**Kick-off: rubber-tracked robot chassis**

Our dealers supply survey firms, growers and universities that need a battery-powered carrier for their own instruments on rough ground. We will build 100 a year. Dealers do the servicing, with hand tools.

**Load and size**
- Carries 65 kg. Customers' frames bolt down with four M8 screws in a row across the machine, 96 mm apart.
- At most 1,400 mm long, 900 mm wide and 500 mm high without antennas.
- Own mass at most 135 kg.

**Driving, fully laden**
- 1,570 W of rated drive power, from 48 V.
- At least 5.5 km/h on the level, and two hours at 5 km/h on firm ground from one charge.
- Climbs 30 degrees for short spells, and holds there with the power off.
- Turns on the spot.
- Climbs and drives off a 110 mm step.
- Ground clearance of at least 100 mm when standing.
- Mean ground pressure of at most 10 kPa, for turf.

**Control and safety**
- Driven from a 2.4 GHz handset or by a host computer on a serial link.
- An emergency stop that needs no software.
- A dead machine can be freed by hand and towed.

**Surroundings and service**
- IP54, outdoors, -10 to 40 °C, in mud and wet grass.
- A dealer changes the battery within 15 minutes.

**Shop and suppliers**
We have machining, sheet metalwork, welding and an assembly bench. Local firms do castings, mouldings, rubber, springs, coatings, gears, circuit boards and cable sets.

Please come back with a layout, the load cases behind it, and a verdict on each target.

## Design

## What 185 kg asks of two tracks

I allow 120 kg for the machine, so it weighs 185 kg laden, or 1,815 N.

- **Slope:** 1,815 × sin 30° = 907 N. Rolling resistance, taken as 8%, brings this to about 1,030 N.
- **Turning on the spot:** with 0.7 sideways friction and 699 mm of track on the ground, the ground resists with 0.7 × 1,815 × 0.699 / 4 = 222 N m.
- **Turf:** two tracks 150 mm wide give 1,815 / (2 × 0.699 × 0.15) = 8.7 kPa.
- **Driving off a step:** the front wheels land first. I estimate 3.2 kN at each front frame support, about 3.5 g, still to be tested.

## Layout choices

| Choice | Taken | Weighed against | Why that loses |
|---|---|---|---|
| Motors | End to end on the sprocket axis, hull 430 wide | Side by side with chains, hull about 220 wide | Track centres fall from 650 to 440 mm. Turning force per track rises from 342 to 505 N, and two chains need sealing |
| Road wheels | Four sprung arms and one fixed wheel a side | All fixed | No wheel travel, so every bump reaches the hull |
| Sprocket support | Its own two bearings | Directly on the gearbox | The track's middle is 124 mm from the gearbox face: 1.6 kN gives about 200 N m of bending |
| Hull | Welded 2 mm steel | Welded 3 mm aluminium | Half the sheet's weight, but it softens at the welds that carry the frames. The mass limit allows steel |

The sprocket sits high at the front. The track's underside there is 144 mm above ground, so a 110 mm step meets the sloping run below it.

## Drive: torque, brake and bearings

Each 785 W motor gives 2.5 N m at 3,000 rpm. Through 14.9:1 at 90% that is 33.5 N m, and 67 N m at peak, close to the gearbox's 70. Thirteen teeth at 40 mm pitch make an 82.8 mm pitch radius. The two tracks pull 810 N rated and 1,620 N at peak, so a laden 30° climb runs at 1.27 times rated torque. Turning, with rolling resistance added, takes about 415 N a track against 405 rated.

The 4 N m brake holds 4 × 14.9 / 0.0828 = 720 N a track, 1,440 N in all against 907.

The 6205 bearings stand 84 mm apart, and the outer one lies inside the sprocket. The track's middle is 30.5 mm beyond it, so it takes 1.36 times the sprocket's load. With 400 N in the slack run that is 2.2 kN. The drive keys see 67 N m / 10 mm = 6.7 kN on 26 × 2.5 mm, or 103 MPa.

The sprocket is an acetal drum with a toothed disc at each end for the track's edge lugs. Two collars guide the middle lugs.

## Arms that swallow 40 mm

Each arm is a pair of 6 mm plates on an 18 mm pin. Over 25° its wheel rises 40 mm. A frame spacer in a curved window stops it at both ends, and a polyurethane buffer meets that spacer from about 16°.

The spring has 3.6 mm wire, 23 coils and 10.8 N/mm. It pulls 89 N at the lower stop and 503 N at the upper, with a lever of 85 to 89 mm. The wheel force from the spring alone runs from 116 to 372 N, against an average of 181 N a station laden. At full swing the spring's eyes reach about 1,270 MPa by estimate, against 1,770 for the wire. Their fatigue life is still to be worked out.

The wheels are plain acetal discs. Each bearing is pressed in 0.22 mm tight. Acetal outgrows steel by 0.0046 mm per kelvin here, so a fresh fit holds to 68 °C. Acetal also creeps, and the grip left after years of use has yet to be calculated; a circlip keeps the bearing in.

An M10 screw pushes the idler along 32 mm of slot, and the axle nuts clamp it. At peak drive the tight top run, 400 + 810 = 1,210 N, pulls on the idler with up to 2.4 kN.

## Getting the blows into a thin hull

Each frame hangs on five 30 mm standoffs. A landing gives 3.2 kN × 110 mm = 350 N m at the wall, or 187 MPa in the 30/22 tube just outside it. The root narrows to 27 mm inside wall and doubler. Alone it would see 326 MPa, close to the 345 of S355 bar this thick; it is welded to both layers. Their share of the load and the stress in the welds need a sum of their own, and a drop test must prove it. The doubler brings the wall to 6 mm. A 4 × 60 cross tie joins the two front standoffs, which have no cross member near.

A 3 mm plate backs the fold under the nose, where a step's edge can strike.

The payload screws pass through the lid into a 60 × 20 aluminium bar. With the rims taken as hinges, 640 N × 392 / 4 = 63 N m at mid-span, or 16 MPa in the full section. At the thinner ends, 320 N × 28 mm = 9 N m on the 36 × 8.5 mm left beside the counterbores gives 21 MPa.

On that row alone a tall load would tip. So a 4 mm steel plate stands on edge across the hatch 230 mm ahead of the row, and another as far behind. The customer's frame rests on the lid there, which lies 0.5 mm above the plates to allow for weld distortion. Battery and strap lift out between them.

The handbook asks for a frame that reaches both plates, and limits the load's centre of mass to 250 mm above the lid, over the row. On 30° the load then puts 320 N × 250 / 230 = 348 N on one rest, and the row still carries 554 − 348 = 206 N. A landing at 3.5 times that gives 1.22 kN × 380 / 4 = 116 N m, or 170 MPa in the plate's 32 × 4 mm.

By estimate the laden machine's centre of mass then lies 380 mm up and 45 mm ahead of the row. If the brakes drop on a 30° descent, their 1,440 N against 1,572 N on the ground moves the load on the tracks 380 × 1,440 / 1,572 = 348 mm downhill. The rear wheels stand 413 mm from the centre of mass, the front ones only 286 mm, so the handbook has the machine descend tail first. On the level the same sum gives 380 × 1,440 / 1,815 = 301 mm, also past the front wheels. From 6.3 km/h that stop takes only 185 × 1.75 / 1,440 = 0.22 s, so I expect the tail to lift briefly and drop back, still to be tested. The brakes must become weaker before release: at 3 N m each they give 1,080 N, still above 907, and move the load only 261 mm on the slope. Gear drag comes on top: at 90% efficiency it makes that 1,200 N and 290 mm, just past the front wheels, so the machine must still descend tail first.

## Keeping water out

The screws that hold the frames on end in blind threads in the standoffs, so none enters the hull. The deck's foam is squeezed from 6 to 4 mm against metal stops. An O-ring seals each bearing housing on the hull's skin.

## Materials and processes at 100 a year

Laser, brake, lathe and mill need no moulds or dies at this volume.

| Pieces | Material | Process and what it asks |
|---|---|---|
| Hull, end plates, chin plate, cross members, deck, rims, battery tray and strap, handle | S235, 2 to 6 mm | Laser; bent except the deck; room at seams |
| Doublers, cross tie, pads, deck rests, lid rests | S355, 4 mm | Laser, flat |
| Standoffs | S355 | Turned, welded in a jig |
| Lid, control panel, equipment trays | 5052-H32, 3 mm | Laser; lid bent, with open corners |
| Side plates, arms, wheel brackets | 6061-T6, 6 mm | Laser, then seats milled or holes reamed |
| Cross bar, bar seats, idler carriers, tension blocks | 6061-T6 | Milled or sawn from flat bar |
| Bearing housings, axle sleeves | 6061-T6 | Turned |
| Frame spacers, spring anchors and pins, sprocket sleeves | 11SMnPb30 | Turned |
| Pivot pins | Stainless 303 | Turned, keyways milled |
| Axles, sprocket hubs | C45 | Turned; axles ground, hubs broached |
| Drive shafts | 42CrMo4 | Turned, keyways milled, seats ground |
| Wheels, sprockets | Acetal | Turned; sprocket teeth milled |
| Springs | DH spring wire | Coiled |
| Gaskets, battery pads | Foam | Laser |
| Main board | FR4 | Four-layer board |

Tracks, motors, gearboxes, brakes, dampers, bearings, battery, drivers and switchgear are bought.

## Wiring with no moving cable

Every cable stays inside the hull. Power runs along the left wall and signals along the right, leaving the battery free to lift out. The stop button breaks the 24 V to brakes and contactor, and the drivers' enable, through two contacts in series: with one alone, a stuck contact would leave the stop to software. The controller reads that 24 V behind both, so the machine waits for the start button once the stop is twisted free. A shunt regulator on the drivers' side takes the braking current once the contactor opens.

## Building and servicing it

1. Weld and coat the hull.
2. Lower in housings and gearmotors, screw them from outside, then slide in shafts and add sprockets.
3. Build each side frame on the bench and screw it to its standoffs.
4. Slip on the tracks with the idler axle drawn in and its wheels off.
5. Fit battery, electrics, deck, panel and lid.

For a battery change the payload comes off first. Then four knobs free the lid, four M6 screws the cross bar and two the strap.

## Verdict on each target

| Target | Verdict |
|---|---|
| 100 a year | Met: no piece that we make needs a mould or die |
| 65 kg on four M8 at 96 mm | Met standing. To be tested on slopes and off a step, where a tall load leans on the rests ahead of and behind the row of screws. Its frame must reach both rests, and its centre of mass may lie at most 250 mm above the lid; the buyer must still be asked whether customers can keep to that |
| 1,400 × 900 × 500 mm | Met: 1,257 with the idler fully out, 800, and 434 over the knobs |
| 135 kg | Not shown yet: 120 kg is my allowance, and the pieces, cables and paint must be added up |
| 1,570 W, 48 V | Not shown as lasting power: the motors are rated 2 × 785 W, but the hull's heat balance at 40 °C is missing; how long the closed hull allows it is to be tested |
| 5.5 km/h | Met: 6.3 at rated motor speed |
| Two hours at 5 km/h | To be tested: 1,152 Wh against about 290 W (145 N × 1.39 m/s at an assumed 70%) |
| Climb 30° | To be tested: force suffices, grip and motor heat are open |
| Hold on 30° | Brakes suffice; grip to be tested |
| Turn on the spot | To be tested on turf: near rated torque |
| 110 mm step | To be tested |
| 100 mm clearance laden | To be tested: 133 with the arms on their lower stops, about 113 at the nose with the front arm at 12° |
| 10 kPa | Met: 8.7, and 9.4 if the machine weighs the full 135 kg |
| Handset or serial host | To be tested: receiver and data socket are fitted, the handset is still to be chosen |
| Stop without software | Wired so, and either of the button's two contacts is enough; to be tested |
| Freed and towed | To be tested: latching levers free the brakes, but payload and lid must come off first; a rear handle takes the tow |
| IP54, -10 to 40 °C | To be tested |
| Battery in 15 minutes | To be tested |
| Service with hand tools | To be tested: the sprocket hub needs a puller |

Weak spots, and what stays open:
- The closed hull has no fan, so full power is a short duty. If the heat balance confirms that, the hull needs a cooling path.
- The brakes' screw heads are 6 mm apart, so a motor or brake is changed on the bench, after its drive shaft is drawn.
- The idler is unsprung, and the track slackens as the front arm rises. I still have to calculate by how much, and whether the lugs stay engaged.
- The damper must be made to order.
- A stuck stop contact goes unnoticed while the other still cuts, so the dealer measures each one at every service. That isn't enough: the main board must be changed to read each contact separately.
- With a load at the height limit, the machine can tip forward if it brakes nose down on 30°, and its tail can lift in an emergency stop on the level. Both must be tested with the weaker brakes, and the rule to descend tail first stays.

design.py (build123d, millimetres) builds the pieces and their assembly, and ends with product, the parts list, where each made piece names the folder of its shop programs. Its other words: bodies: what moves as one, the first standing still; joins: how the copies of a body hold; joints: a tree, each at 0 in the pose drawn; stops: copies that meet at the end of a range; couples: gears, screws, belts and cables; rolls: how it runs on the floor; springs: their two ends; cables: drawn only; order: each copy with the way it comes from, and how far; show: about six seconds of the product at work; along: threaded on before the wire is fixed; carries: the load of its use; yearly: how many are made in a year; spec: the ratings, loads, sizes and flows of such a product; drives: what moves each axis; tools: tool points with their payload. Part 1 of 3:

FILE: design.py
"""Rubber-tracked robot chassis: a welded hull between two sprung track units, each driven by a 785 W gearmotor."""
import math

from build123d import *


# ---------------------------------------------------------------- hull (front at -x, left side at -y)
HULL_X, HULL_Y = 567, 215  # half length, half width
BELLY_Z, HULL_TOP = 133, 375
NOSE_LOW, NOSE_HIGH = 188, 332  # the upright facet of each end
BELLY_X, TOP_X = 505, 510  # where the slanted facets begin
HULL_T, HULL_R = 2, 2  # sheet and inner bend radius
SHEET_T, SHEET_R = 2, 2  # rim and inner sheet parts
SEAM = 0.2  # gap between flanges that are welded
EDGE_BREAK = 0.4  # on cut edges that a hand meets: a chamfer mill runs round deck, lid, lid rests, panel, handle and side plates; tub and end plates, too bulky for it, are dressed by hand
FLOOR_X = BELLY_X - HULL_T * math.sin(math.atan2(NOSE_LOW - BELLY_Z, HULL_X - BELLY_X))  # the end plates butt against the floor
FLOOR_Z = BELLY_Z + HULL_T
LEDGE_Y, LEDGE_X, LEDGE_END = 183, 486, 504  # ledge under the deck gasket
REST, REST_Y = (760, 10), 192  # strips on the ledges that carry the deck
DOUBLER_T, DOUBLER_TOP, DOUBLER_STEP = 4, 306, (-440, -375)  # stiffens the wall under drive and standoffs
INSIDE_Y = HULL_Y - HULL_T - DOUBLER_T
CHIN_T, CHIN_LEG = 3, 60  # backs the fold under the nose, which a step's edge strikes
MEMBER_H, MEMBER_W, MEMBER_HOLE = 105, 30, 60  # cross members
BAY_NEAR, BAY_FAR = 175, 385  # their webs, from the middle
MEMBER_TOP = FLOOR_Z + MEMBER_H
TIE_H = 60  # a bar of the doublers' plate ties the two front standoffs, which land first off a step and have no cross member near
HANDLE_Z, HANDLE_H, HANDLE_T, HANDLE_R = 280, 40, 6, 8
HANDLE_X, HANDLE_Y = 635, (92, 116, 165)  # half widths of grip, legs and feet
HANDLE_PAD = (50, 132)  # behind each foot, from bend to bend
SOCKET_Y, SOCKET_Z, SOCKET_D, VENT_D = 60, 228, 16, 12  # charge and data sockets and vent in the rear wall

# ---------------------------------------------------------------- deck, hatch, lid, panel
# The gaskets are EPDM foam, drawn at their free thickness: closed-cell under deck and panel, about 35 kPa as squeezed; softer under the lid, whose skirt sheds the water
DECK_FOAM, NUT_HEAD, DECK_SPACER, DECK_BAND = 6, 2, (16, 8.4, 2), 11  # squeezed by a third, to a rivet nut's head and a spacer
FOAM_T, PANEL_SPACER, PANEL_BAND = 3, (6, 3.2, 2), 7  # squeezed by a third, to spacers and washers
LID_FOAM, LID_WASHER, LID_BAND = 6, (20, 10.5, 2), 10  # squeezed by a third, to a rivet nut's head and a washer
DECK_T, LID_T, PANEL_T = 3, 3, 3
DECK_GAP = NUT_HEAD + DECK_SPACER[2]
DECK_Z = HULL_TOP + DECK_GAP
DECK_TOP = DECK_Z + DECK_T
DECK_SCREWS = [(a * x, b * 198) for a in (-1, 1) for x in (415, 492) for b in (-1, 1)]
RIM_X, RIM_Y, RIM_H = 392, 198, 21.5
RIM_SIDE, RIM_END = 18, 40  # widths of the rim's flanges
RIM_TOP = DECK_TOP + RIM_H
BAR_W, BAR_T, BAR_SCREW_X, BAR_SCREW_Z = 60, 20, 23, 391  # cross bar under the lid; unscrewed from its two seats, it lifts out to free the battery
BAR_THREADS, BAR_SEAT = (13, 15), (40, 12)  # depths for the payload and in the seats; a seat's reach and height
BAR_Y, BAR_Z = RIM_Y - RIM_SIDE - 2, RIM_TOP + NUT_HEAD - BAR_T
SEAT_Y, SEAT_TOP = RIM_Y - SHEET_T, BAR_SCREW_Z + BAR_SEAT[1] / 2
BAR_STEP = (SEAT_Y - BAR_SEAT[0] - 1.5, SEAT_TOP - BAR_Z)  # under each end
TONGUE_SCREWS, TONGUE_HOLE, TONGUE_SINK = [(a * 12, b * 168) for b in (-1, 1) for a in (-1, 1)], 7.6, (12, 6.2)  # the play takes up the rims' weld distortion
PAYLOAD_HOLES = [(0, 96 * (k - 1.5)) for k in range(4)]
LID_REST_X, LID_REST_PLAY = 230, 0.5  # plates on edge that carry the lid under a customer's frame, ahead of the payload's screws and behind them; the play takes up weld distortion
LID_X, LID_Y, LID_H = 397, 205, 13.5  # the skirt is as short as the brake can bend it
LID_Z = RIM_TOP + NUT_HEAD + LID_WASHER[2]
LID_TOP = LID_Z + LID_T
KNOBS = [(a * 367, b * 147) for a in (-1, 1) for b in (-1, 1)]
PANEL_X, PANEL_L, PANEL_W = 455, 96, 366
PANEL_Z = DECK_TOP + PANEL_SPACER[2]
PANEL_TOP = PANEL_Z + PANEL_T
PANEL_CUT = (453, 62, 326)  # middle, length and width of the opening under it
PANEL_SCREWS = [(PANEL_X + a * 41, y) for a in (-1, 1) for y in (-172, 0, 172)]
STOP_AT, DISPLAY_AT, BREAKER_AT, BUTTON_AT = (452, 106), (452, 28), (453, -101), (440, -144)
ANTENNAS = [(466, -150), (466, 150)]
DISPLAY_BEZEL, DISPLAY_BODY, DISPLAY_EARS = (60, 64, 8), (36, 44, 20), 27.5
BREAKER_BEZEL, BREAKER_BODY, BREAKER_EARS = (68, 57, 10), (52, 36, 45), 23.5
BEZEL_FOAM, BEZEL_INSERT = 1.5, (5, 1)  # squeezed by a third, to the two threaded inserts that stand proud under each bezel
BUTTON_D, SMA_D, WHIP_L = 12, 6.35, 205

# ---------------------------------------------------------------- track and wheels
TRACK_Y, TRACK_W, TRACK_T = 325, 150, 9
PITCH, PITCHES, TEETH = 40, 68, 13
CLEAT_H, CLEAT_FOOT, CLEAT_TOP, CLEAT_RAMP = 9, 14, 9, 26
DRIVE_LUG, GUIDE_LUG, LUG_TAPER = (12, 14, 7), (12, 12, 5), 3  # height, foot and top; the flanks lean in, to lead a lug past a wheel
LUG_ROWS = [(-65.5, 18, DRIVE_LUG), (0, 30, GUIDE_LUG), (65.5, 18, DRIVE_LUG)]  # middle, width and section: drive lugs at the edges, guide lugs between the wheels
SPROCKET_D, WHEEL_D, IDLER_D = 157, 118, 154
CORD = TEETH * PITCH / math.tau - SPROCKET_D / 2  # the pitch line, above the track's inner face
WHEEL_Z = WHEEL_D / 2 + TRACK_T + CLEAT_H
SPROCKET, IDLER, LAST_WHEEL = (-496, 241), (555, 240), (368, WHEEL_Z)
WHEEL_W, WHEEL_FACE = 20, 55  # the outer face, from the track's middle
WHEEL_LIP, WHEEL_EYE, WHEEL_EDGE = 2, 43, 1.5
WHEEL_BEARING = (20, 28.6, 14, 47)  # 6204, sealed, clearance C3: bore, inner ring, width, outside
WHEEL_SEAT = WHEEL_BEARING[3] - 0.22  # acetal outgrows steel by 0.0046 a kelvin here, so the seat grips up to 68 C
CIRCLIP = {47: (1.75, 49.5, 1.85), 52: (2, 55, 2.15)}  # DIN 472, by bore: thickness, groove and its width
CLIP_T, CLIP_GROOVE, CLIP_SLOT = CIRCLIP[WHEEL_BEARING[3]]
WHEEL_CLIP = WHEEL_W - WHEEL_LIP - WHEEL_BEARING[2]
BEARING_OUT = WHEEL_FACE - WHEEL_LIP
BEARING_IN = BEARING_OUT - WHEEL_BEARING[2]
AXLE_HOLE, AXLE_D, AXLE_THREAD, AXLE_END = 20, 19.98, 12, 70
AXLE_RELIEF = (9.4, 3)  # lies inside the bearing, so that the nut has its whole thread
AXLE_SHOULDER = BEARING_OUT - AXLE_RELIEF[1]
SLEEVE_D, SLEEVE_BORE = 28, 20.5

# ---------------------------------------------------------------- side frames and arms
PLATE_T, ARM_GAP, FRAME_GAP = 6, 24, 39
ARM_OUT, FRAME_OUT = ARM_GAP / 2 + PLATE_T, FRAME_GAP / 2 + PLATE_T
STATION, PIVOT_Z = 180, 206
PIVOTS = [(-264 + STATION * k, PIVOT_Z) for k in range(4)]
ARM_WHEEL, ARM_HORN, ARM_PEG = (-67, WHEEL_Z - PIVOT_Z), (-80, 38), (-36, -9)  # from the pivot
SPRING_FOOT, STOP_RADIUS, STOP_ANGLE, ARM_SWING = (-140, -54), 32.5, 230, 25
LAST_PIVOT, LAST_STOP, BLOCK_TOP, KEEL = (454, 195), (416, 187), (419, 270), (285, 115)
PLATE_TOP, PLATE_CREST, WINDOW_TOP = 235, 274, 214
PLATE_EYES, PLATE_EYE = [(-318, 219), (-161, 225), (-35, 225), (185, 225), (299, 170), (396, 163)], 7  # spare holes
PIN_D, PIN_BORE, PIN_HOLE, BUSH = 17.97, 18, 20, (12, 26)  # for flanged bushes 18 x 20 x 12, flange 26
SPACER_D, SPACER_HOLE, SPACER_THREAD, HOOK_GROOVE = 13.9, 14.1, 14, (10, 4.5)
PIN_SEAT, SPACER_SEAT, SEAT_DEPTH = 18.05, 14, 2  # pins and spacers stand in seats in both side plates
POST_L = FRAME_GAP + 2 * SEAT_DEPTH
PEG_HOLE = 8
BUFFER_AT, BUFFER, BUFFER_PIN = (5, -44), (32, 7.8, 22), (8, ARM_GAP + 2 * PLATE_T)  # meets the stop spacer at 16 degrees, and is squeezed 4.5 at the end of the swing
STANDOFF_D, STANDOFF_L, STANDOFF_THREAD = 30, TRACK_Y - FRAME_OUT - HULL_Y, 15
STANDOFF_ROOT, STANDOFF_BORE, STANDOFF_HOLE = (27, 10), (22, 55), 27.3  # goes through wall and doubler, and is welded to both
STANDOFF_TIP, TIP_HOLE = (11.9, 3.5), 12.3  # carries the inner side plate
SPRING_WIRE, SPRING_D, SPRING_COILS = 3.6, 22.6, 23  # 10.8 N/mm
SPRING_GRADE, SPRING_TENSION = "EN 10270-1 DH, 1770 MPa", 60  # the coils are wound tight, with this initial tension in N
DAMPER_D, DAMPER_W, DAMPER_ROTOR = 40, 13.6, 28
PIN_KEY, DRIVE_KEY = (5, 12, 3), (6, 32, 3.5)  # DIN 6885 A: width, length, depth in the shaft
TENSION_IN, TENSION_OUT, TENSION_SCREW, TENSION_HEAD = 18, 14, 160, 331
BLOCK_X, BLOCK_L, BLOCK_W, BLOCK_END = 417.5, 25, 23.6, 12
CARRIER_H, CARRIER_NOSE, CARRIER_TAIL, CARRIER_SOCKET = 34, 74, 18, 10

# ---------------------------------------------------------------- drive: z runs outward from the hull wall's outer face
DRIVE_SCREW_R, DRIVE_ANGLES = 55, (90, 210, 330)
BARREL_D, BARREL_END, FLANGE_D, FLANGE_T = 66, 101, 128, 8  # the flange lies inside the hull
FLANGE_OUT = INSIDE_Y - HULL_Y
FLANGE_IN = FLANGE_OUT - FLANGE_T
SPIGOT_D, SPIGOT_H, SHOULDER_BORE = 59.97, 3, 45
O_RING, O_RING_ROOM = (BARREL_D, 5), 79.5  # lies in the doubler's hole, between flange and wall, so that no water gets between wall and doubler
DRIVE_BEARING, DRIVE_SEATS, SEAL_W = (25, 33.6, 15, 52), (-12, 72), 7  # 6205, sealed; the outer one lies inside the sprocket
SHAFT_D, SHAFT_ENDS, SHAFT_COLLAR, SHAFT_IN, SHAFT_OUT = 25.01, (19.99, 20.02), 31, -53, 143  # slides into the gearbox, and is tight in the hub
DRIVE_KEYS = (-34.5, 123.5)
HUB_IN, HUB_L, HUB_BORE, HUB_BOSS, HUB_D, HUB_FLANGE, HUB_WASHER = 104, 40, 20, 40, 92, 12, (23, 8.4, 4)
SPROCKET_W, DISC_T, DISC_RECESS, DISC_EYE = 148, 34, (100, 22), 9  # one drum, with a toothed disc at each end
SPROCKET_NECK, GUIDE_D, GUIDE_FACES = 126, 150, (16.5, 27)  # two collars take the track's guide lugs between them
SPROCKET_IN = TRACK_Y - HULL_Y - SPROCKET_W / 2
WEB_IN, WEB_OUT = HUB_IN + HUB_FLANGE - SPROCKET_IN, SPROCKET_W - DISC_RECESS[1]  # from the drum's inner end
DISC_PILOT = (HUB_BOSS + 0.1, WEB_OUT - 5)  # over the hub's boss and its screw
DISC_SCREW_R, DISC_SPARE = 38, (6, 20)
DISC_SLEEVE, DISC_WASHER = (13, 8.4, WEB_OUT - WEB_IN), (16, 8.4, 1.6)  # steel sleeves in the acetal take the screws' force
GAP_R, GAP_DEPTH, GAP_FLANK, TOOTH_ROUND = 6.5, 14, 20, 4
RATIO = 14.9
GEARBOX_D, GEARBOX_L, MOTOR_D, MOTOR_L, MOTOR_FLANGE, MOTOR_SCREW_R = 96, 68, 100, 85, (124, 8), 56
MOTOR_FACE = FLANGE_IN - GEARBOX_L
MOTOR_BACK = MOTOR_FACE - MOTOR_L
MOTOR_PLUGS = (-40, -66)  # phases and sensors, from the motor's face
BRAKE_D, BRAKE_L, BRAKE_SCREW_R, BRAKE_ANGLES, BRAKE_LEAD = 87, 42.3, 36, (270, 30, 150), (58, 29)
BRAKE_FLANGE, BRAKE_DISC, BRAKE_GAP, BRAKE_HUB = 6, 6, 0.2, (24, 14, 18)
RELEASE_Z, RELEASE_RING, RELEASE_L, RELEASE_REST, RELEASE_SWING = 20, (94, 86.2, 4), 125, 40, 25  # a hand reaches the lever through the hatch, and pushes it down to tow

# ---------------------------------------------------------------- battery and electrics, all under the lid
BATTERY, PAD, PAD_SQUEEZED = (344, 200, 150), (40, 60, 5), 3.5  # the pads are firm foam, about 60 kPa as squeezed
BATTERY_PLAY, FLOOR_PADS, STRAP_PADS = 1.5, [(a * 125, b * 65) for a in (-1, 1) for b in (-1, 1)], [(-148, 0), (148, 0)]
BATTERY_Z = FLOOR_Z + SHEET_T + PAD_SQUEEZED
BATTERY_TOP = BATTERY_Z + BATTERY[2]
BATTERY_POLES, CHARGE_PORT, DATA_PORT = [(130, -72), (-130, -72)], (140, 72), (105, 72)  # plus, minus
BATTERY_GRIP, GRIP_BAR, GRIP_Y = (110, 30), (10, 18), 60  # the room for a hand under each handle, and the handle's section
CRADLE_L, CRADLE_H, CRADLE_WINDOW = 300, 40, (190, 160)
TRAY_T, TRAY_W = 3, 340
TRAY_TOP = MEMBER_TOP + TRAY_T
TRAY_X = (BAY_NEAR + BAY_FAR) / 2
MEMBER_NUTS = (-150, 0, 150)
STRAP_X = BAY_NEAR + MEMBER_W / 2
TRAY_SCREWS = [(x, y) for x in (STRAP_X, BAY_FAR - MEMBER_W / 2) for y in MEMBER_NUTS[::2]]
EAR_T, POST_H = 4, 10  # mounting ears and terminal posts of the bought units
# bought units: case (length, width, height), mounting holes, terminals on top
DRIVER = ((116, 100, 45), [(a * 66, b * 35) for a in (-1, 1) for b in (-1, 1)], {"plus": (44, -32), "minus": (44, -8), "can": (44, 30), "motor": (-44, -18), "sensors": (-44, 24)})
FUSE = ((48, 24, 18), [(-31, 0), (31, 0)], {"in": (-14, 0), "out": (14, 0)})
BLADE_FUSE = ((34, 16, 22), [(-23, 0), (23, 0)], {"in": (10, 0), "out": (-10, 0)})
CONTACTOR = ((46, 44, 45), [(-30, 0), (30, 0)], {"in": (13, -10), "out": (-13, -10), "coil": (0, 13)})
CONVERTER = ((64, 56, 28), [(-39, 0), (39, 0)], {"plus": (-20, -16), "minus": (-20, 14), "out": (20, 14)})
RESISTOR = ((34, 16, 15), [(-23, 0), (23, 0)], {"in": (11, 0), "out": (-11, 0)})
RELAY = ((34, 28, 25), [(-23, 0), (23, 0)], {"in": (-10, -7), "out": (10, -7), "coil": (0, 8)})
REGULATOR = ((116, 56, 35), [(-66, 0), (66, 0)], {"plus": (44, 14), "minus": (44, -14)})
RECEIVER = ((48, 28, 14), [(-31, 0), (31, 0)], {"bus": (-16, 0), "left": (16, -8), "right": (16, 8)})
DRIVERS_AT, REGULATOR_AT = [(-TRAY_X, -85), (-TRAY_X, 85)], (-TRAY_X, 0)
FUSE_AT, CONTACTOR_AT, CONVERTER_AT, RESISTOR_AT, RECEIVER_AT = (245, -150), (315, -108), (250, -55), (325, -50), (290, 145)
CONVERTER_FUSE_AT, CHARGE_FUSE_AT, RELAY_AT = (238, -108), (238, 116), (325, -16)
CONTROL_UNITS = [(FUSE, FUSE_AT), (BLADE_FUSE, CONVERTER_FUSE_AT), (BLADE_FUSE, CHARGE_FUSE_AT), (CONTACTOR, CONTACTOR_AT), (CONVERTER, CONVERTER_AT), (RESISTOR, RESISTOR_AT), (RELAY, RELAY_AT), (RECEIVER, RECEIVER_AT)]
CLAMP_X, CLAMP_Z, CLAMP_BORE, CLAMP_BASE = (120, 0, -120), 350, 14, (25, 25, 2)  # cable clamps on both walls, beside the battery
BOARD, BOARD_CORNER, BOARD_AT, BOARD_POST = (120, 90, 1.6), 3, (295, 55), 12
BOARD_HOLES = [(a * 55, b * 40) for a in (-1, 1) for b in (-1, 1)]
BOARD_Z = MEMBER_TOP + BOARD_POST
BOARD_PLUGS = {"supply": (-38, -37), "coil": (22, -37), "left brake": (-18, -37), "right brake": (2, -37), "stop": (40, -37), "left driver": (-52, 0), "right driver": (-52, 20),
               "receiver": (-20, 37), "host": (25, 37), "display": (52, 14), "start": (52, -10), "precharge": (52, -27), "battery": (-38, 37)}

CLEAR = {3: 3.4, 4: 4.5, 6: 6.6, 8: 9, 10: 11}  # clearance holes
CLINCH = {4: (5.4, 7.9, 2), 6: (8.7, 11, 4)}  # self-clinching nuts: shank, body, height
SEALS = {6: (11, 8.25, 6.7, 1), 10: (16, 12.6, 10.7, 1.5)}  # bonded seals: outside and bore of the ring, bore of the lip, thickness
RIVET_HOLE, POST_HOLE = 11, 4.2
UP, DOWN = (Align.CENTER, Align.CENTER, Align.MIN), (Align.CENTER, Align.CENTER, Align.MAX)


def polar(radius, angle):
    return radius * math.cos(math.radians(angle)), radius * math.sin(math.radians(angle))


def plus(a, b):
    return tuple(p + q for p, q in zip(a, b))


STOP_SPACER = polar(STOP_RADIUS, STOP_ANGLE)
WHEELS = [plus(p, ARM_WHEEL) for p in PIVOTS] + [LAST_WHEEL]
AXLES = WHEELS + [IDLER]
FRAME_PINS = PIVOTS + [LAST_PIVOT]
SPRING_ANCHORS = [plus(p, SPRING_FOOT) for p in PIVOTS]
FRAME_SPACERS = [plus(p, STOP_SPACER) for p in PIVOTS] + SPRING_ANCHORS + [LAST_STOP, BLOCK_TOP, KEEL]
PLAIN_SPACERS = [p for p in FRAME_SPACERS if p not in SPRING_ANCHORS]
DRIVE_SCREWS = [plus(SPROCKET, polar(DRIVE_SCREW_R, a)) for a in DRIVE_ANGLES]
SPRING_SPAN = math.dist(SPRING_FOOT, ARM_HORN)
HOOK_D, HOOK_REACH = SPRING_D - SPRING_WIRE, (HOOK_GROOVE[0] + SPRING_WIRE) / 2
SPRING_L, SPRING_FREE = SPRING_SPAN + 2 * HOOK_REACH, SPRING_COILS * SPRING_WIRE + 2 * HOOK_D  # over the hooks


# ================================================================ sketches and features that several pieces share
def outline(*points):
    """A closed outline; a point (x, y, via x, via y) is reached by an arc through the second pair."""
    with BuildSketch(mode=Mode.PRIVATE) as sketch:
        with BuildLine():
            for a, b in zip(points, points[1:] + points[:1]):
                ThreePointArc(a[:2], b[2:], b[:2]) if len(b) == 4 else Line(a[:2], b[:2])
        make_face()
    face = sketch.face()
    return face if face.normal_at().Z > 0 else -face


def strip(points, t, r):
    """The section of a bent sheet: its one face runs through the points, and the metal lies to their left."""
    face = [Vector(p) for p in points]
    ways = [(b - a).normalized() for a, b in zip(face, face[1:])]
    lefts = [Vector(-w.Y, w.X) for w in ways]
    back = [p + (m + n) * (t / (1 + m.dot(n))) for p, m, n in zip(face, lefts[:1] + lefts, lefts + lefts[-1:])]
    with BuildSketch(mode=Mode.PRIVATE) as sketch:
        add(outline(*[(p.X, p.Y) for p in face + back[::-1]]))
        for k in range(1, len(face) - 1):
            outer, inner = (face[k], back[k]) if ways[k - 1].cross(ways[k]).Z > 0 else (back[k], face[k])
            fillet(sketch.vertices().sort_by_distance(inner)[0], r)
            fillet(sketch.vertices().sort_by_distance(outer)[0], r + t)
    return sketch.face()


def turned(profile):
    """A piece turned about z from its (diameter, z) profile."""
    with BuildPart() as piece:
        with BuildSketch(Plane.XZ):
            add(outline(*[(d / 2, z) for d, z in profile]))
        revolve(axis=Axis.Z)
    return piece.part


def tube(outer, bore, low, high):
    return turned([(bore, low), (outer, low), (outer, high), (bore, high)])


def holes(points, d):
    """Round holes in the sketch that is open."""
    with Locations(*points):
        Circle(d / 2, mode=Mode.SUBTRACT)


def tapped(size, pitch, depth):
    """A blind tapped hole that runs down from z = 0: the thread, three pitches of tap drill, and the drill's point."""
    core, end = round(size - pitch + 0.01, 1), depth + 3 * pitch
    return turned([(0, 0), (size, 0), (size, -depth), (core, -depth), (core, -end), (0, -end - 0.18 * core)])


def keyway(key):
    """A closed keyway along z, open toward +y, with its floor on y = 0."""
    with BuildPart() as slot:
        with BuildSketch(Plane.XZ):
            SlotOverall(key[1], key[0], rotation=90)
        extrude(amount=-key[0])
    return slot.part


# ================================================================ hull
END_FACETS = [(BELLY_X, BELLY_Z), (HULL_X, NOSE_LOW), (HULL_X, NOSE_HIGH), (TOP_X, HULL_TOP), (LEDGE_X, HULL_TOP)]


def tub_blank():
    """As cut and bent."""
    bend = HULL_R + HULL_T
    chin = BELLY_X + bend * (HULL_X - BELLY_X) / (NOSE_LOW - BELLY_Z)
    brow = TOP_X + bend * (HULL_X - TOP_X) / (HULL_TOP - NOSE_HIGH)
    half = [(FLOOR_X, BELLY_Z), (FLOOR_X, BELLY_Z + bend), (chin, BELLY_Z + bend), *END_FACETS[1:3], (brow, HULL_TOP - bend), (LEDGE_END, HULL_TOP - bend), (LEDGE_END, HULL_TOP)]
    with BuildPart() as tub:
        with BuildSketch(Plane.YZ):
            add(strip([(-LEDGE_Y, HULL_TOP), (-HULL_Y, HULL_TOP), (-HULL_Y, BELLY_Z), (HULL_Y, BELLY_Z), (HULL_Y, HULL_TOP), (LEDGE_Y, HULL_TOP)], HULL_T, HULL_R))
        extrude(amount=HULL_X, both=True)
        with BuildSketch(Plane.XZ) as side:
            add(outline(*half, *[(-x, z) for x, z in half[::-1]]))
            fillet([v for v in side.vertices() if abs(v.X) > HULL_X - 1], bend)
            holes([SPROCKET], BARREL_D + 0.5)
            holes(DRIVE_SCREWS, CLEAR[10])
            holes(FRAME_PINS, STANDOFF_HOLE)
        extrude(amount=HULL_Y + 1, both=True, mode=Mode.INTERSECT)
        with BuildSketch(Plane.XY.offset(HULL_TOP)):
            with Locations(*DECK_SCREWS):
                Circle(RIVET_HOLE / 2)
        extrude(amount=-HULL_T, mode=Mode.SUBTRACT)
    return tub.part


def make_hull_tub():
    """The ends of walls and floor, and the ledges' edges, are broken with a flap wheel."""
    with BuildPart() as tub:
        add(tub_blank())
        ledges, *_, walls = tub.faces().filter_by(Plane.XZ).group_by(lambda face: abs(face.center().Y))
        corners = [edge for wall in walls for edge in wall.outer_wire().edges() if abs(edge.center().X) > TOP_X]
        chamfer([*corners, *tub.faces().sort_by(Axis.Z)[0].edges().filter_by(Axis.Y), *ledges.edges().filter_by(Axis.X)], EDGE_BREAK)
    return tub.part


def front_blank():
    """As cut and bent. Drawn at +x, like the rear plate; it is turned round to close the nose."""
    with BuildPart() as plate:
        with BuildSketch(Plane.XZ):
            add(strip(END_FACETS, HULL_T, HULL_R))
        extrude(amount=HULL_Y - HULL_T, both=True)
        with Locations(*[(LEDGE_END + SEAM, s * (LEDGE_Y - SEAM + HULL_Y / 2), HULL_TOP) for s in (-1, 1)]):
            Box(50, HULL_Y, 20, align=(Align.MAX, Align.CENTER, Align.CENTER), mode=Mode.SUBTRACT)  # room for the tub's ledges
    return plate.part


def rear_blank():
    with BuildPart() as plate:
        add(front_blank())
        with BuildSketch(Plane.YZ.offset(HULL_X)):
            with Locations((-SOCKET_Y, SOCKET_Z), (SOCKET_Y, SOCKET_Z)):
                Circle(SOCKET_D / 2 + 0.15)
            with Locations((0, SOCKET_Z)):
                Circle(VENT_D / 2 + 0.15)
        extrude(amount=-HULL_T, mode=Mode.SUBTRACT)
    return plate.part


def end_plate(blank):
    """Its sides, lip and foot are broken with a flap wheel; at sides and foot the weld then fills the groove."""
    with BuildPart() as plate:
        add(blank)
        cut = plate.faces().filter_by(Plane.XZ) + plate.faces().sort_by(Axis.X)[:1] + plate.faces().sort_by(Axis.Z)[:1]
        chamfer([edge for edge in cut.edges() if not math.isclose(edge.length, HULL_T)], EDGE_BREAK)
    return plate.part


def make_front_plate():
    return end_plate(front_blank())


def make_rear_plate():
    return end_plate(rear_blank())


CHIN_SLOPE = (NOSE_LOW - BELLY_Z) / (HULL_X - BELLY_X)


def inside_chin(z):
    """The point at that height on the inner face of the lower slanted facet."""
    return BELLY_X + (z - BELLY_Z - HULL_T * math.hypot(1, CHIN_SLOPE)) / CHIN_SLOPE, z


def make_wall_doubler():
    """Reaches to the floor and to both end plates, which are set against it for welding."""
    end, foot = HULL_X - HULL_T, inside_chin(FLOOR_Z + HULL_R)
    chin = [foot, (end, foot[1] + (end - foot[0]) * CHIN_SLOPE)]
    with BuildPart() as doubler:
        with BuildSketch() as flat:
            add(outline(*chin, (end, MEMBER_TOP), (DOUBLER_STEP[1], MEMBER_TOP), (DOUBLER_STEP[0], DOUBLER_TOP), (-end, DOUBLER_TOP), *[(-x, z) for x, z in chin[::-1]]))
            fillet(flat.vertices(), 5)
            holes([SPROCKET], O_RING_ROOM)
            holes(DRIVE_SCREWS, CLEAR[10])
            holes(FRAME_PINS, STANDOFF_HOLE)
        extrude(amount=DOUBLER_T)
    return doubler.part


def make_chin_plate():
    """Drawn at +x, like the front plate that it backs."""
    fold = inside_chin(FLOOR_Z)
    with BuildPart() as chin:
        with BuildSketch(Plane.XZ):
            add(strip([plus(fold, (-CHIN_LEG, 0)), fold, plus(fold, polar(CHIN_LEG, math.degrees(math.atan(CHIN_SLOPE))))], CHIN_T, CHIN_T))
        extrude(amount=INSIDE_Y - SEAM, both=True)
    return chin.part


def flat_blank(size, thickness, corner):
    with BuildPart() as blank:
        with BuildSketch():
            RectangleRounded(*size, corner)
        extrude(amount=thickness)
    return blank.part


def make_deck_rest():
    return flat_blank(REST, DECK_GAP, 2)


def make_handle_pad():
    return flat_blank(HANDLE_PAD, DOUBLER_T, 5)


def make_cross_member():
    with BuildPart() as member:
        with BuildSketch(Plane.XZ):
            add(strip([(MEMBER_W, MEMBER_H), (0, MEMBER_H), (0, 0), (MEMBER_W, 0)], SHEET_T, SHEET_R))
        extrude(amount=INSIDE_Y - SEAM, both=True)
        with BuildSketch(Plane.YZ):
            with Locations((0, MEMBER_H / 2)), GridLocations(1.5 * MEMBER_HOLE, 0, 4, 1):
                Circle(MEMBER_HOLE / 2)
        extrude(amount=SHEET_T, mode=Mode.SUBTRACT)
        with Locations(*[(MEMBER_W / 2, y, MEMBER_H) for y in MEMBER_NUTS]):
            Hole(CLINCH[6][0] / 2, SHEET_T)
    return member.part


def make_cross_tie():
    """Stands on edge between the doublers; each end is notched over a standoff's root."""
    notch = INSIDE_Y - (HULL_Y - STANDOFF_ROOT[1]) + SEAM
    with BuildPart() as tie:
        with BuildSketch() as flat:
            Rectangle(2 * (INSIDE_Y - SEAM), TIE_H)
            chamfer(flat.vertices(), 1)
            with GridLocations(2 * INSIDE_Y, 0, 2, 1):
                Rectangle(2 * notch, STANDOFF_HOLE, mode=Mode.SUBTRACT)
        extrude(amount=DOUBLER_T)
    return tie.part


def make_battery_tray():
    half = BATTERY[1] / 2 + BATTERY_PLAY + SHEET_T
    with BuildPart() as tray:
        with BuildSketch(Plane.YZ):
            add(strip([(-half, CRADLE_H), (-half, 0), (half, 0), (half, CRADLE_H)], SHEET_T, SHEET_R))
        extrude(amount=CRADLE_L / 2, both=True)
        with BuildSketch():
            RectangleRounded(*CRADLE_WINDOW, 10)
        extrude(amount=SHEET_T, mode=Mode.SUBTRACT)
    return tray.part


def make_battery_strap():
    rise, leg, toe = BATTERY_TOP + PAD_SQUEEZED - TRAY_TOP, BATTERY[0] / 2 + BATTERY_PLAY, BAY_NEAR + MEMBER_W
    with BuildPart() as strap:
        with BuildSketch(Plane.XZ):
            add(strip([(-toe, 0), (-leg, 0), (-leg, rise), (leg, rise), (leg, 0), (toe, 0)], SHEET_T, SHEET_R))
        extrude(amount=PAD[1] / 2, both=True)
        with Locations((-STRAP_X, 0, SHEET_T), (STRAP_X, 0, SHEET_T)):
            Hole(CLEAR[6] / 2 + 0.5, SHEET_T)
    return strap.part


def make_battery_pad():
    return flat_blank(PAD[:2], PAD[2], 3)


def make_handle():
    grip, leg, foot = HANDLE_Y
    reach = HANDLE_X - HULL_X - HANDLE_T
    with BuildPart() as handle:
        with BuildSketch():
            add(strip([(0, foot), (0, leg), (reach, grip), (reach, -grip), (0, -leg), (0, -foot)], HANDLE_T, HANDLE_R))
        extrude(amount=HANDLE_H / 2, both=True)
    return handle.part


# ================================================================ deck, hatch and lid
def make_deck():
    with BuildPart() as deck:
        with BuildSketch():
            RectangleRounded(2 * TOP_X, 2 * HULL_Y, 3)
            RectangleRounded(2 * (RIM_X - 7), 2 * LEDGE_Y, 8, mode=Mode.SUBTRACT)
            with Locations((PANEL_CUT[0], 0)):
                RectangleRounded(*PANEL_CUT[1:], 3, mode=Mode.SUBTRACT)
            holes(DECK_SCREWS, CLEAR[8] + 1)
            holes(PANEL_SCREWS, 3)  # tapped M3
        extrude(amount=DECK_T)
    return deck.part


def band_gasket(middle, size, band, screws, hole, collar, thickness):
    """A narrow band along an edge, which closes round each screw."""
    with BuildPart() as gasket:
        with BuildSketch():
            with Locations(middle):
                Rectangle(*size)
                RectangleRounded(*plus(size, (-2 * band, -2 * band)), 3, mode=Mode.SUBTRACT)
            with Locations(*screws):
                Circle(hole / 2 + collar)
            with Locations(middle):
                RectangleRounded(*size, 4, mode=Mode.INTERSECT)
            holes(screws, hole)
        extrude(amount=thickness)
    return gasket.part


def make_deck_gasket():
    return band_gasket((0, 0), (2 * (TOP_X - 3), 2 * (HULL_Y - HULL_R - HULL_T)), DECK_BAND, DECK_SCREWS, RIVET_NUT_HEAD + 1, DECK_BAND / 2, DECK_FOAM)


def make_long_rim():
    """The outer face lies on y = 0, and the flange points to -y."""
    with BuildPart() as rim:
        with BuildSketch(Plane.YZ):
            add(strip([(0, 0), (0, RIM_H), (-RIM_SIDE, RIM_H)], SHEET_T, SHEET_R))
        extrude(amount=RIM_X, both=True)
        with BuildSketch(Plane.XZ):
            with Locations(*[(a * BAR_SCREW_X, BAR_SCREW_Z - DECK_TOP) for a in (-1, 1)]):
                Circle(CLEAR[6] / 2)
        extrude(amount=SHEET_T, mode=Mode.SUBTRACT)
    return rim.part


def make_short_rim():
    """The outer face lies on x = 0, and the flange points to -x."""
    with BuildPart() as rim:
        with BuildSketch(Plane.XZ):
            add(strip([(0, 0), (0, RIM_H), (-RIM_END, RIM_H)], SHEET_T, SHEET_R))
        extrude(amount=RIM_Y - SHEET_T, both=True)
        with Locations(*[(0, s * RIM_Y, RIM_H - SHEET_T - SHEET_R) for s in (-1, 1)]):
            Box(3 * RIM_END, 2 * (RIM_SIDE + SEAM), RIM_H, align=UP, mode=Mode.SUBTRACT)  # room for the long rims' flanges
        with Locations(*[(x - RIM_X, y, RIM_H) for x, y in KNOBS[2:]]):
            Hole(RIVET_HOLE / 2, SHEET_T)
    return rim.part


def make_lid_rest():
    """Stands on edge across the hatch, from z = 0 at the hull's top; its ends stand on the deck, under the long rims' flanges."""
    inside, end = LEDGE_Y - 2, RIM_Y - SHEET_T - SEAM
    foot, neck, crest = [z - HULL_TOP for z in (DECK_TOP, RIM_TOP - SHEET_T - SHEET_R - SEAM, LID_Z - LID_REST_PLAY)]
    half = [(inside, 0), (inside, foot), (end, foot), (end, neck), (BAR_Y, neck), (BAR_Y, crest)]
    with BuildPart() as rest:
        with BuildSketch():
            add(outline(*half, *[(-y, z) for y, z in half[::-1]]))
        extrude(amount=DOUBLER_T)
    return rest.part


def make_cross_bar():
    with BuildPart() as bar:
        with Locations((0, 0, BAR_STEP[1])):
            Box(BAR_W, 2 * BAR_Y, BAR_T - BAR_STEP[1], align=UP)
        Box(BAR_W, 2 * BAR_STEP[0], BAR_T, align=UP)
        with Locations(*[(x, y, BAR_T) for x, y in PAYLOAD_HOLES]):
            add(tapped(8, 1.25, BAR_THREADS[0]), mode=Mode.SUBTRACT)
        with Locations(*[(x, y, BAR_T) for x, y in TONGUE_SCREWS]):
            CounterBoreHole(TONGUE_HOLE / 2, TONGUE_SINK[0] / 2, TONGUE_SINK[1])
    return bar.part


SEAT_HOLES = [(x, y - SEAT_Y) for x, y in TONGUE_SCREWS[2:]]


def make_bar_seat():
    """The face that is screwed to the rim lies on y = 0, and the rim's screws on z = 0."""
    with BuildPart() as seat:
        Box(BAR_W, *BAR_SEAT, align=(Align.CENTER, Align.MAX, Align.CENTER))
        with Locations(*SEAT_HOLES):
            Hole(3)  # tapped M6
        with Locations(*[Plane((a * BAR_SCREW_X, 0, 0), z_dir=(0, 1, 0)) for a in (-1, 1)]):
            add(tapped(6, 1, BAR_THREADS[1]), mode=Mode.SUBTRACT)
    return seat.part


def lid_blank():
    """As cut and bent; its top face lies on z = 0."""
    with BuildPart() as lid:
        for plane, across, along in ((Plane.YZ, LID_Y, LID_X), (Plane.XZ, LID_X, LID_Y)):
            with BuildSketch(plane):
                add(strip([(across, -LID_H), (across, 0), (-across, 0), (-across, -LID_H)], LID_T, LID_T))
            extrude(amount=along - 2 * LID_T, both=True)
        with Locations(*KNOBS):
            Hole(CLEAR[8] / 2 + 0.5)
        with Locations(*PAYLOAD_HOLES):
            Hole(CLEAR[8] / 2)
    return lid.part


def make_lid():
    """The skirt's edges are broken on the router, and the corner notches with a flap wheel."""
    with BuildPart() as lid:
        add(lid_blank())
        skirts = [lid.faces().sort_by(axis)[end] for axis in (Axis.X, Axis.Y) for end in (0, -1)]
        notches = [edge for skirt in skirts for edge in skirt.edges().filter_by(Axis.Z)]
        chamfer([*notches, *lid.faces().group_by(Axis.Z)[0].edges()], EDGE_BREAK)
    return lid.part


def make_lid_gasket():
    length, width = [2 * (half - SHEET_T - SHEET_R) for half in (RIM_X, RIM_Y)]
    with BuildPart() as gasket:
        with BuildSketch():
            RectangleRounded(length, width, 3)
            RectangleRounded(length - 2 * LID_BAND, width - 2 * LID_BAND, 3, mode=Mode.SUBTRACT)
            with Locations(*KNOBS):
                Circle((LID_WASHER[0] + LID_BAND) / 2)
            holes(KNOBS, LID_WASHER[0] + 1)
        extrude(amount=LID_FOAM)
    return gasket.part


def make_ring_gasket():
    """Round a payload hole, between lid and cross bar."""
    with BuildPart() as gasket:
        with BuildSketch():
            Circle((LID_WASHER[0] + 1 + LID_BAND) / 2)
            holes([(0, 0)], LID_WASHER[0] + 1)
        extrude(amount=FOAM_T)
    return gasket.part


def ears(at, reach):
    return [(at[0], at[1] + s * reach) for s in (-1, 1)]


BEZEL_SCREWS = ears(DISPLAY_AT, DISPLAY_EARS) + ears(BREAKER_AT, BREAKER_EARS)


def make_control_panel():
    with BuildPart() as panel:
        with BuildSketch():
            with Locations((PANEL_X, 0)):
                RectangleRounded(PANEL_L, PANEL_W, 4)
            for at, body in ((DISPLAY_AT, DISPLAY_BODY), (BREAKER_AT, BREAKER_BODY)):
                with Locations(at):
                    Rectangle(body[0] + 0.6, body[1] + 0.6, mode=Mode.SUBTRACT)
            holes([STOP_AT], STOP_D + 0.3)  # IEC 60947-5-1, 22 mm
            holes([BUTTON_AT], BUTTON_D + 0.3)
            holes(ANTENNAS, 6.6)  # SMA bulkhead
            holes(PANEL_SCREWS + BEZEL_SCREWS, CLEAR[3])
        extrude(amount=PANEL_T)
    return panel.part


def make_panel_gasket():
    return band_gasket((PANEL_X, 0), (PANEL_L, PANEL_W), PANEL_BAND, PANEL_SCREWS, PANEL_SPACER[0] + 0.5, PANEL_BAND / 2, FOAM_T)


DRIVER_SCREWS = [plus(at, h) for at in DRIVERS_AT for h in DRIVER[1]] + [plus(REGULATOR_AT, h) for h in REGULATOR[1]]
UNIT_SCREWS = [plus(at, h) for unit, at in CONTROL_UNITS for h in unit[1]]
BOARD_POSTS = [plus(BOARD_AT, h) for h in BOARD_HOLES]


def tray(end, nuts, posts=()):
    """A plate that bridges two cross members, ahead of the battery (-1) or behind it (1)."""
    with BuildPart() as plate:
        with BuildSketch():
            with Locations((end * TRAY_X, 0)):
                RectangleRounded(BAY_FAR - BAY_NEAR, TRAY_W, 6)
            holes([(end * x, y) for x, y in TRAY_SCREWS + [(STRAP_X, 0)]], CLEAR[6] + 1)
            holes(nuts, CLINCH[4][0])
            if posts:
                holes(posts, POST_HOLE)
        extrude(amount=TRAY_T)
    return plate.part


def make_driver_tray():
    return tray(-1, DRIVER_SCREWS)


def make_control_tray():
    return tray(1, UNIT_SCREWS, BOARD_POSTS)


def make_main_board():
    with BuildPart() as board:
        with BuildSketch():
            RectangleRounded(*BOARD[:2], BOARD_CORNER)
            holes(BOARD_HOLES, 3.2)
        extrude(amount=BOARD[2])
    return board.part


# ================================================================ side frames and arms (drawn flat: x along the chassis, y up)
def side_blank(pivot_hole):
    def lobe(x):
        """The foot that holds the spring of the pivot at x."""
        foot, z = plus((x, PIVOT_Z), SPRING_FOOT)
        return (foot + 10, z - 7), (foot - 10, z - 7, foot, z - 12)

    nose = plus(PIVOTS[0], SPRING_FOOT)
    tail = IDLER[0] + TENSION_OUT
    edge = [(*plus(nose, (6, -11)), -355, 165), (*plus(nose, (-11, 4)), *plus(nose, (-9, -8))), (-290, PLATE_TOP, -368, 212), (371, PLATE_TOP), (385, PLATE_CREST),
            (BLOCK_TOP[0] - 10, PLATE_CREST), (BLOCK_TOP[0] + 10, PLATE_CREST, BLOCK_TOP[0], BLOCK_TOP[1] + 10), (tail, PLATE_CREST),
            (tail, 2 * IDLER[1] - PLATE_CREST, tail + PLATE_CREST - IDLER[1], IDLER[1]), (497, 194), (460, 183), (412, 174), (402, 151), (304, 111, 345, 151), (300, 100), (272, 100), (268, 111)]
    start, end = lobe(PIVOTS[3][0])
    edge += [(*start, 212, 160), end]
    for x, _ in PIVOTS[2:0:-1]:  # an arch over each wheel
        start, end = lobe(x)
        edge += [(x + 6, 164), (x - 12, 169), (x - 31, 169), (x - 44, 180), (*start, x - 91, 172), end]
    edge += [(PIVOTS[0][0] + 6, 164), (PIVOTS[0][0] - 12, 169), (PIVOTS[0][0] - 40, 173)]
    with BuildPart() as plate:
        with BuildSketch():
            add(outline(*edge))
            x = PIVOTS[0][0]
            add(outline((x - 82, 192, x - 46, 198), (x - 31, WINDOW_TOP, x - 58, 207), (x - 14, WINDOW_TOP), (x - 14, 194)), mode=Mode.SUBTRACT)
            for x, _ in PIVOTS[1:3]:
                add(outline((x - 138, 171, x - 96, 193), (x - 166, 191), (x - 152, WINDOW_TOP), (x - 34, WINDOW_TOP), (x - 29, 205), (x - 55, 204)), mode=Mode.SUBTRACT)
            x = PIVOTS[3][0]
            add(outline((x - 138, 171, x - 81, 187), (x - 156, 191), (x - 144, WINDOW_TOP), (x - 16, WINDOW_TOP), (x - 16, 197), (x - 28, 192), (x - 34, 177)), mode=Mode.SUBTRACT)
            with Locations((445, 249)), GridLocations(20.5, 0, 3, 1):
                SlotOverall(26, 8, rotation=60, mode=Mode.SUBTRACT)
            with Locations((IDLER[0] + (TENSION_OUT - TENSION_IN) / 2, IDLER[1])):
                SlotCenterToCenter(TENSION_IN + TENSION_OUT - 0.3, AXLE_D + 0.3, mode=Mode.SUBTRACT)
            holes(FRAME_PINS, pivot_hole)
            holes(FRAME_SPACERS, CLEAR[8])
            holes(PLATE_EYES, PLATE_EYE)
        extrude(amount=PLATE_T)
    return plate.part


PLATE_SEATS = {PIN_SEAT: FRAME_PINS, SPACER_SEAT: FRAME_SPACERS}


def side_plate(pivot_hole, face):
    """The seats are sunk into the face at that z, which looks at the frame's other plate."""
    with BuildPart() as plate:
        add(side_blank(pivot_hole))
        with BuildSketch(Plane.XY.offset(face)):
            for d, points in PLATE_SEATS.items():
                with Locations(*points):
                    Circle(d / 2)
        extrude(amount=SEAT_DEPTH, both=True, mode=Mode.SUBTRACT)
    return plate.part


def make_left_outer_side_plate():
    return side_plate(CLEAR[8], 0)


def make_left_inner_side_plate():
    return side_plate(TIP_HOLE, PLATE_T)


def make_right_outer_side_plate():
    return side_plate(CLEAR[8], PLATE_T)


def make_right_inner_side_plate():
    return side_plate(TIP_HOLE, 0)


def make_arm_plate():
    """About its pivot. The stop spacer runs in the curved window, whose ends limit the swing."""
    play = 0.5
    lead = math.degrees(play / STOP_RADIUS)
    with BuildPart() as arm:
        with BuildSketch():
            add(outline((*plus(ARM_HORN, (-8, -8)), -71, 22), (*plus(ARM_HORN, (-2, 12)), *plus(ARM_HORN, (-11, 3))), (14, 12, -30, 45), (-6, -80, 17, -25),
                        plus(ARM_WHEEL, (16, -12)), (*plus(ARM_WHEEL, (-16, 12)), *plus(ARM_WHEEL, (-12, -16))), (-43, -62), (-43, -28), (-58, 7)))
            with BuildLine(mode=Mode.PRIVATE):
                swing = CenterArc((0, 0), STOP_RADIUS, STOP_ANGLE + lead, ARM_SWING - 2 * lead)
                rib = ThreePointArc((-50, 32), (-36, 29), (-22, 22))
            SlotArc(swing, SPACER_D + 2 * play, mode=Mode.SUBTRACT)
            add(outline((-25, -29), (-28, -53), (-25, -54), (-9, -35)), mode=Mode.SUBTRACT)
            SlotArc(rib, 6, mode=Mode.SUBTRACT)
            holes([(0, 0)], PIN_HOLE)
            holes([ARM_WHEEL], AXLE_HOLE)
            holes([ARM_HORN], CLEAR[8])
            holes([ARM_PEG, (-10, -55)], PEG_HOLE)
            holes([BUFFER_AT], BUFFER_PIN[0])
        extrude(amount=PLATE_T)
    return arm.part


BRACKET_WHEEL, BRACKET_STOP = [(x - LAST_PIVOT[0], z - LAST_PIVOT[1]) for x, z in (LAST_WHEEL, LAST_STOP)]


def make_wheel_bracket():
    """Carries the fifth wheel, unsprung; drawn about its rear pin."""
    with BuildPart() as bracket:
        with BuildSketch():
            add(outline((13, -8), (-8, 15, 11, 11), (-46, 6), (-54, -10), (-50, -45), plus(BRACKET_WHEEL, (-15, 13)),
                        (*plus(BRACKET_WHEEL, (16, -12)), *plus(BRACKET_WHEEL, (-13, -15))), (-35, -70), (-11, -47)))
            holes([(0, 0)], PIN_HOLE)
            holes([BRACKET_WHEEL], AXLE_HOLE)
            holes([BRACKET_STOP], SPACER_HOLE)
            holes([(-21, -27)], 16)
            holes([(-25, -46)], PEG_HOLE)
        extrude(amount=PLATE_T)
    return bracket.part

def grooved(length):
    """A spacer with a groove for a spring's hook."""
    half, (root, width) = length / 2, HOOK_GROOVE
    side = [(SPACER_D - 1, half), (SPACER_D, half - 0.5), (SPACER_D, width / 2), (root, width / 2)]
    return [(d, -z) for d, z in side] + side[::-1]


def tapped_spacer(side):
    """Stands between the side plates, tapped M8 at both ends."""
    with BuildPart() as spacer:
        add(turned([(0, -POST_L / 2), *side, (0, POST_L / 2)]))
        with Locations(*[Plane((0, 0, s * POST_L / 2), z_dir=(0, 0, s)) for s in (-1, 1)]):
            add(tapped(8, 1.25, SPACER_THREAD), mode=Mode.SUBTRACT)
    return spacer.part


def make_frame_spacer():
    """Plain from end to end, as the arms and their buffers strike it"""
    half = POST_L / 2
    return tapped_spacer([(SPACER_D - 1, -half), (SPACER_D, 0.5 - half), (SPACER_D, half - 0.5), (SPACER_D - 1, half)])


def make_spring_anchor():
    return tapped_spacer(grooved(POST_L))


def make_spring_pin():
    return turned([(8, -ARM_GAP / 2), *grooved(ARM_GAP), (8, ARM_GAP / 2)])  # tapped M8 through


def make_pivot_pin():
    """Hollow: its screw goes through the whole frame, into a standoff."""
    with BuildPart() as pin:
        Cylinder(PIN_D / 2, POST_L)
        chamfer(pin.edges().filter_by(GeomType.CIRCLE), 0.5)
        Hole(CLEAR[8] / 2)
        with Locations((0, PIN_BORE / 2 - PIN_KEY[2], 0)):
            add(keyway(PIN_KEY), mode=Mode.SUBTRACT)  # holds the damper's rotor
    return pin.part


def sleeve(outer, bore, length):
    with BuildPart() as piece:
        Cylinder(outer / 2, length, align=UP)
        chamfer(piece.edges().filter_by(GeomType.CIRCLE), 0.5)
        Hole(bore / 2)
    return piece.part


def make_standoff():
    """Its shoulder lies on the hull's wall, at z = 0; it is drilled out from the hull's side, and stays closed."""
    (root, sunk), (bore, deep), (tip, proud) = STANDOFF_ROOT, STANDOFF_BORE, STANDOFF_TIP
    end = STANDOFF_L + proud
    with BuildPart() as standoff:
        add(turned([(bore, -sunk), (root - 1, -sunk), (root, 0.5 - sunk), (root, 0), (STANDOFF_D, 0), (STANDOFF_D, STANDOFF_L - 0.5), (STANDOFF_D - 1, STANDOFF_L), (tip, STANDOFF_L),
                    (tip, end - 0.5), (tip - 1, end), (0, end), (0, deep + 0.18 * bore), (bore, deep)]))
        with Locations((0, 0, end)):
            add(tapped(8, 1.25, STANDOFF_THREAD), mode=Mode.SUBTRACT)
    return standoff.part


def make_axle_spacer():
    return sleeve(SLEEVE_D, SLEEVE_BORE, ARM_GAP)


def make_wheel_sleeve():
    return sleeve(SLEEVE_D, SLEEVE_BORE, BEARING_IN - ARM_OUT)


def make_idler_sleeve():
    return sleeve(SLEEVE_D, SLEEVE_BORE, BEARING_IN - FRAME_OUT)


def make_axle():
    root, width = AXLE_RELIEF
    end = [(AXLE_D, AXLE_SHOULDER - 0.8), (AXLE_D - 1.6, AXLE_SHOULDER), (root, AXLE_SHOULDER), (root, AXLE_SHOULDER + width), (AXLE_THREAD, AXLE_SHOULDER + width),
           (AXLE_THREAD, AXLE_END - 1.2), (AXLE_THREAD - 2.4, AXLE_END), (0, AXLE_END)]
    return turned([(d, -z) for d, z in end[::-1]] + end)


def wheel(diameter):
    """The back face lies on z = 0; the bearing goes in from there, against the lip, and a circlip follows it."""
    lip, clip = WHEEL_W - WHEEL_LIP, WHEEL_CLIP
    return turned([(WHEEL_SEAT + 1, 0), (diameter - 2 * WHEEL_EDGE, 0), (diameter, WHEEL_EDGE), (diameter, WHEEL_W - WHEEL_EDGE), (diameter - 2 * WHEEL_EDGE, WHEEL_W), (WHEEL_EYE, WHEEL_W),
                   (WHEEL_EYE, lip), (WHEEL_SEAT, lip), (WHEEL_SEAT, clip), (CLIP_GROOVE, clip), (CLIP_GROOVE, clip - CLIP_SLOT), (WHEEL_SEAT, clip - CLIP_SLOT), (WHEEL_SEAT, 0.5)])


def make_road_wheel():
    return wheel(WHEEL_D)


def make_idler_wheel():
    return wheel(IDLER_D)


def make_spring():
    with BuildPart() as spring:
        with BuildSketch(Plane.XY.offset(HOOK_D / 2)):
            with Locations((HOOK_D / 2, 0)):
                Circle(0.49 * SPRING_WIRE)
        revolve(axis=Axis((0, 0, HOOK_D / 2), (0, 1, 0)), revolution_arc=180)
        with Locations((-HOOK_D / 2, 0, HOOK_D / 2)):
            Cylinder(0.49 * SPRING_WIRE, HOOK_D, align=UP)
        split(bisect_by=Plane.XY)
        mirror(about=Plane.XY.offset(SPRING_L / 2))
        add(tube(SPRING_D, SPRING_D - 2 * SPRING_WIRE, HOOK_D - 0.8, SPRING_L - HOOK_D + 0.8))
    return spring.part


BLOCK_HOLES = [(x - BLOCK_X, z - IDLER[1]) for x, z in (LAST_STOP, BLOCK_TOP)]


def make_tension_block():
    """Strung on two frame spacers; the tension screw runs along x through its origin."""
    low, high = BLOCK_HOLES[0][1] - BLOCK_END, BLOCK_HOLES[1][1] + BLOCK_END
    with BuildPart() as block:
        with BuildSketch():
            with Locations((0, (low + high) / 2)):
                RectangleRounded(BLOCK_L, high - low, 5)
            holes(BLOCK_HOLES, SPACER_HOLE)
        extrude(amount=BLOCK_W / 2, both=True)
        Cylinder(5, BLOCK_L, rotation=(0, 90, 0), mode=Mode.SUBTRACT)  # tapped M10
    return block.part


def make_idler_carrier():
    with BuildPart() as carrier:
        with BuildSketch():
            with Locations(((CARRIER_TAIL - CARRIER_NOSE) / 2, 0)):
                RectangleRounded(CARRIER_NOSE + CARRIER_TAIL, CARRIER_H, 5)
            holes([(0, 0)], AXLE_HOLE)
        extrude(amount=FRAME_GAP / 2, both=True)
        with BuildSketch(Plane.YZ.offset(-CARRIER_NOSE)):
            Circle(CLEAR[10] / 2)  # flat-bottomed socket for the screw's tip
        extrude(amount=CARRIER_SOCKET, mode=Mode.SUBTRACT)
    return carrier.part


# ================================================================ track and drive
def track_runs(lift):
    """The line that lies so far outside the track's inner face: for each wheel that it wraps, anticlockwise, the centre, radius and angles of its arc."""
    wheels = [(SPROCKET, SPROCKET_D), (WHEELS[0], WHEEL_D), (LAST_WHEEL, WHEEL_D), (IDLER, IDLER_D)]
    leaves = [math.degrees(math.atan2(b[1] - a[1], b[0] - a[0]) - math.acos((d - e) / 2 / math.dist(a, b))) for (a, d), (b, e) in zip(wheels, wheels[1:] + wheels[:1])]
    return [(at, d / 2 + lift, leaves[k - 1], (leaves[k] - leaves[k - 1]) % 360) for k, (at, d) in enumerate(wheels)]


def track_outline(lift):
    points = []
    for at, radius, start, wrap in track_runs(lift):
        points += [plus(at, polar(radius, start)), (*plus(at, polar(radius, start + wrap)), *plus(at, polar(radius, start + wrap / 2)))]
    return outline(*points)


def track_pitches():
    """A place on the inner face for each pitch, with y pointing outward; the first lies in the sprocket's top gap."""
    runs, legs = track_runs(CORD), []
    for (at, radius, start, wrap), (to, reach, _, _) in zip(runs, runs[1:] + runs[:1]):
        legs.append((at, radius, start, math.radians(wrap) * radius, math.dist(plus(at, polar(radius, start + wrap)), plus(to, polar(reach, start + wrap)))))
    length = sum(arc + line for *_, arc, line in legs)
    first = math.radians((270 - runs[0][2]) % 360 - 180) * runs[0][1]
    places = []
    for k in range(PITCHES):
        along = (first + k * length / PITCHES) % length
        for at, radius, start, arc, line in legs:
            if along <= arc + line:
                angle = start + math.degrees(min(along, arc) / radius)
                places.append(Location((*plus(plus(at, polar(radius - CORD, angle)), polar(max(along - arc, 0), angle + 90)), 0), (0, 0, angle - 90)))
                break
            along -= arc + line
    return places


def make_track():
    """A bought endless belt, drawn as it lies on its wheels."""
    root = TRACK_T / 2
    with BuildPart() as cleat:
        with BuildSketch():
            add(outline((-CLEAT_FOOT / 2, root), (CLEAT_FOOT / 2, root), (CLEAT_FOOT / 2, TRACK_T - 0.6), (CLEAT_TOP / 2, TRACK_T + CLEAT_H), (-CLEAT_TOP / 2, TRACK_T + CLEAT_H), (-CLEAT_FOOT / 2, TRACK_T - 0.6)))
        extrude(amount=TRACK_W / 2, both=True)
        with BuildSketch(Plane.YZ):  # each cleat runs down to the track's edges
            ramp = [(root, TRACK_W / 2), (TRACK_T + 1, TRACK_W / 2), (TRACK_T + CLEAT_H, TRACK_W / 2 - CLEAT_RAMP)]
            add(outline(*ramp, *[(y, -z) for y, z in ramp[::-1]]))
        extrude(amount=CLEAT_FOOT, both=True, mode=Mode.INTERSECT)
    with BuildPart() as lugs:
        for middle, width, (height, foot, top) in LUG_ROWS:
            with BuildPart() as lug:
                with BuildSketch(Plane.XY.offset(middle)):
                    add(outline((-foot / 2, 0.3), (-top / 2, -height), (top / 2, -height), (foot / 2, 0.3), (0, root - 1)))
                extrude(amount=width / 2, both=True)
                with BuildSketch(Plane.YZ):
                    flank = [(root, width / 2), (0.3, width / 2), (-height, width / 2 - LUG_TAPER)]
                    add(outline(*[(y, middle + z) for y, z in flank], *[(y, middle - z) for y, z in flank[::-1]]))
                extrude(amount=foot, both=True, mode=Mode.INTERSECT)
    with BuildPart() as track:
        with BuildSketch():
            add(track_outline(TRACK_T))
            add(track_outline(0), mode=Mode.SUBTRACT)
        extrude(amount=TRACK_W / 2, both=True)
        with Locations(*track_pitches()):
            add(cleat.part)
            add(lugs.part)
    return track.part
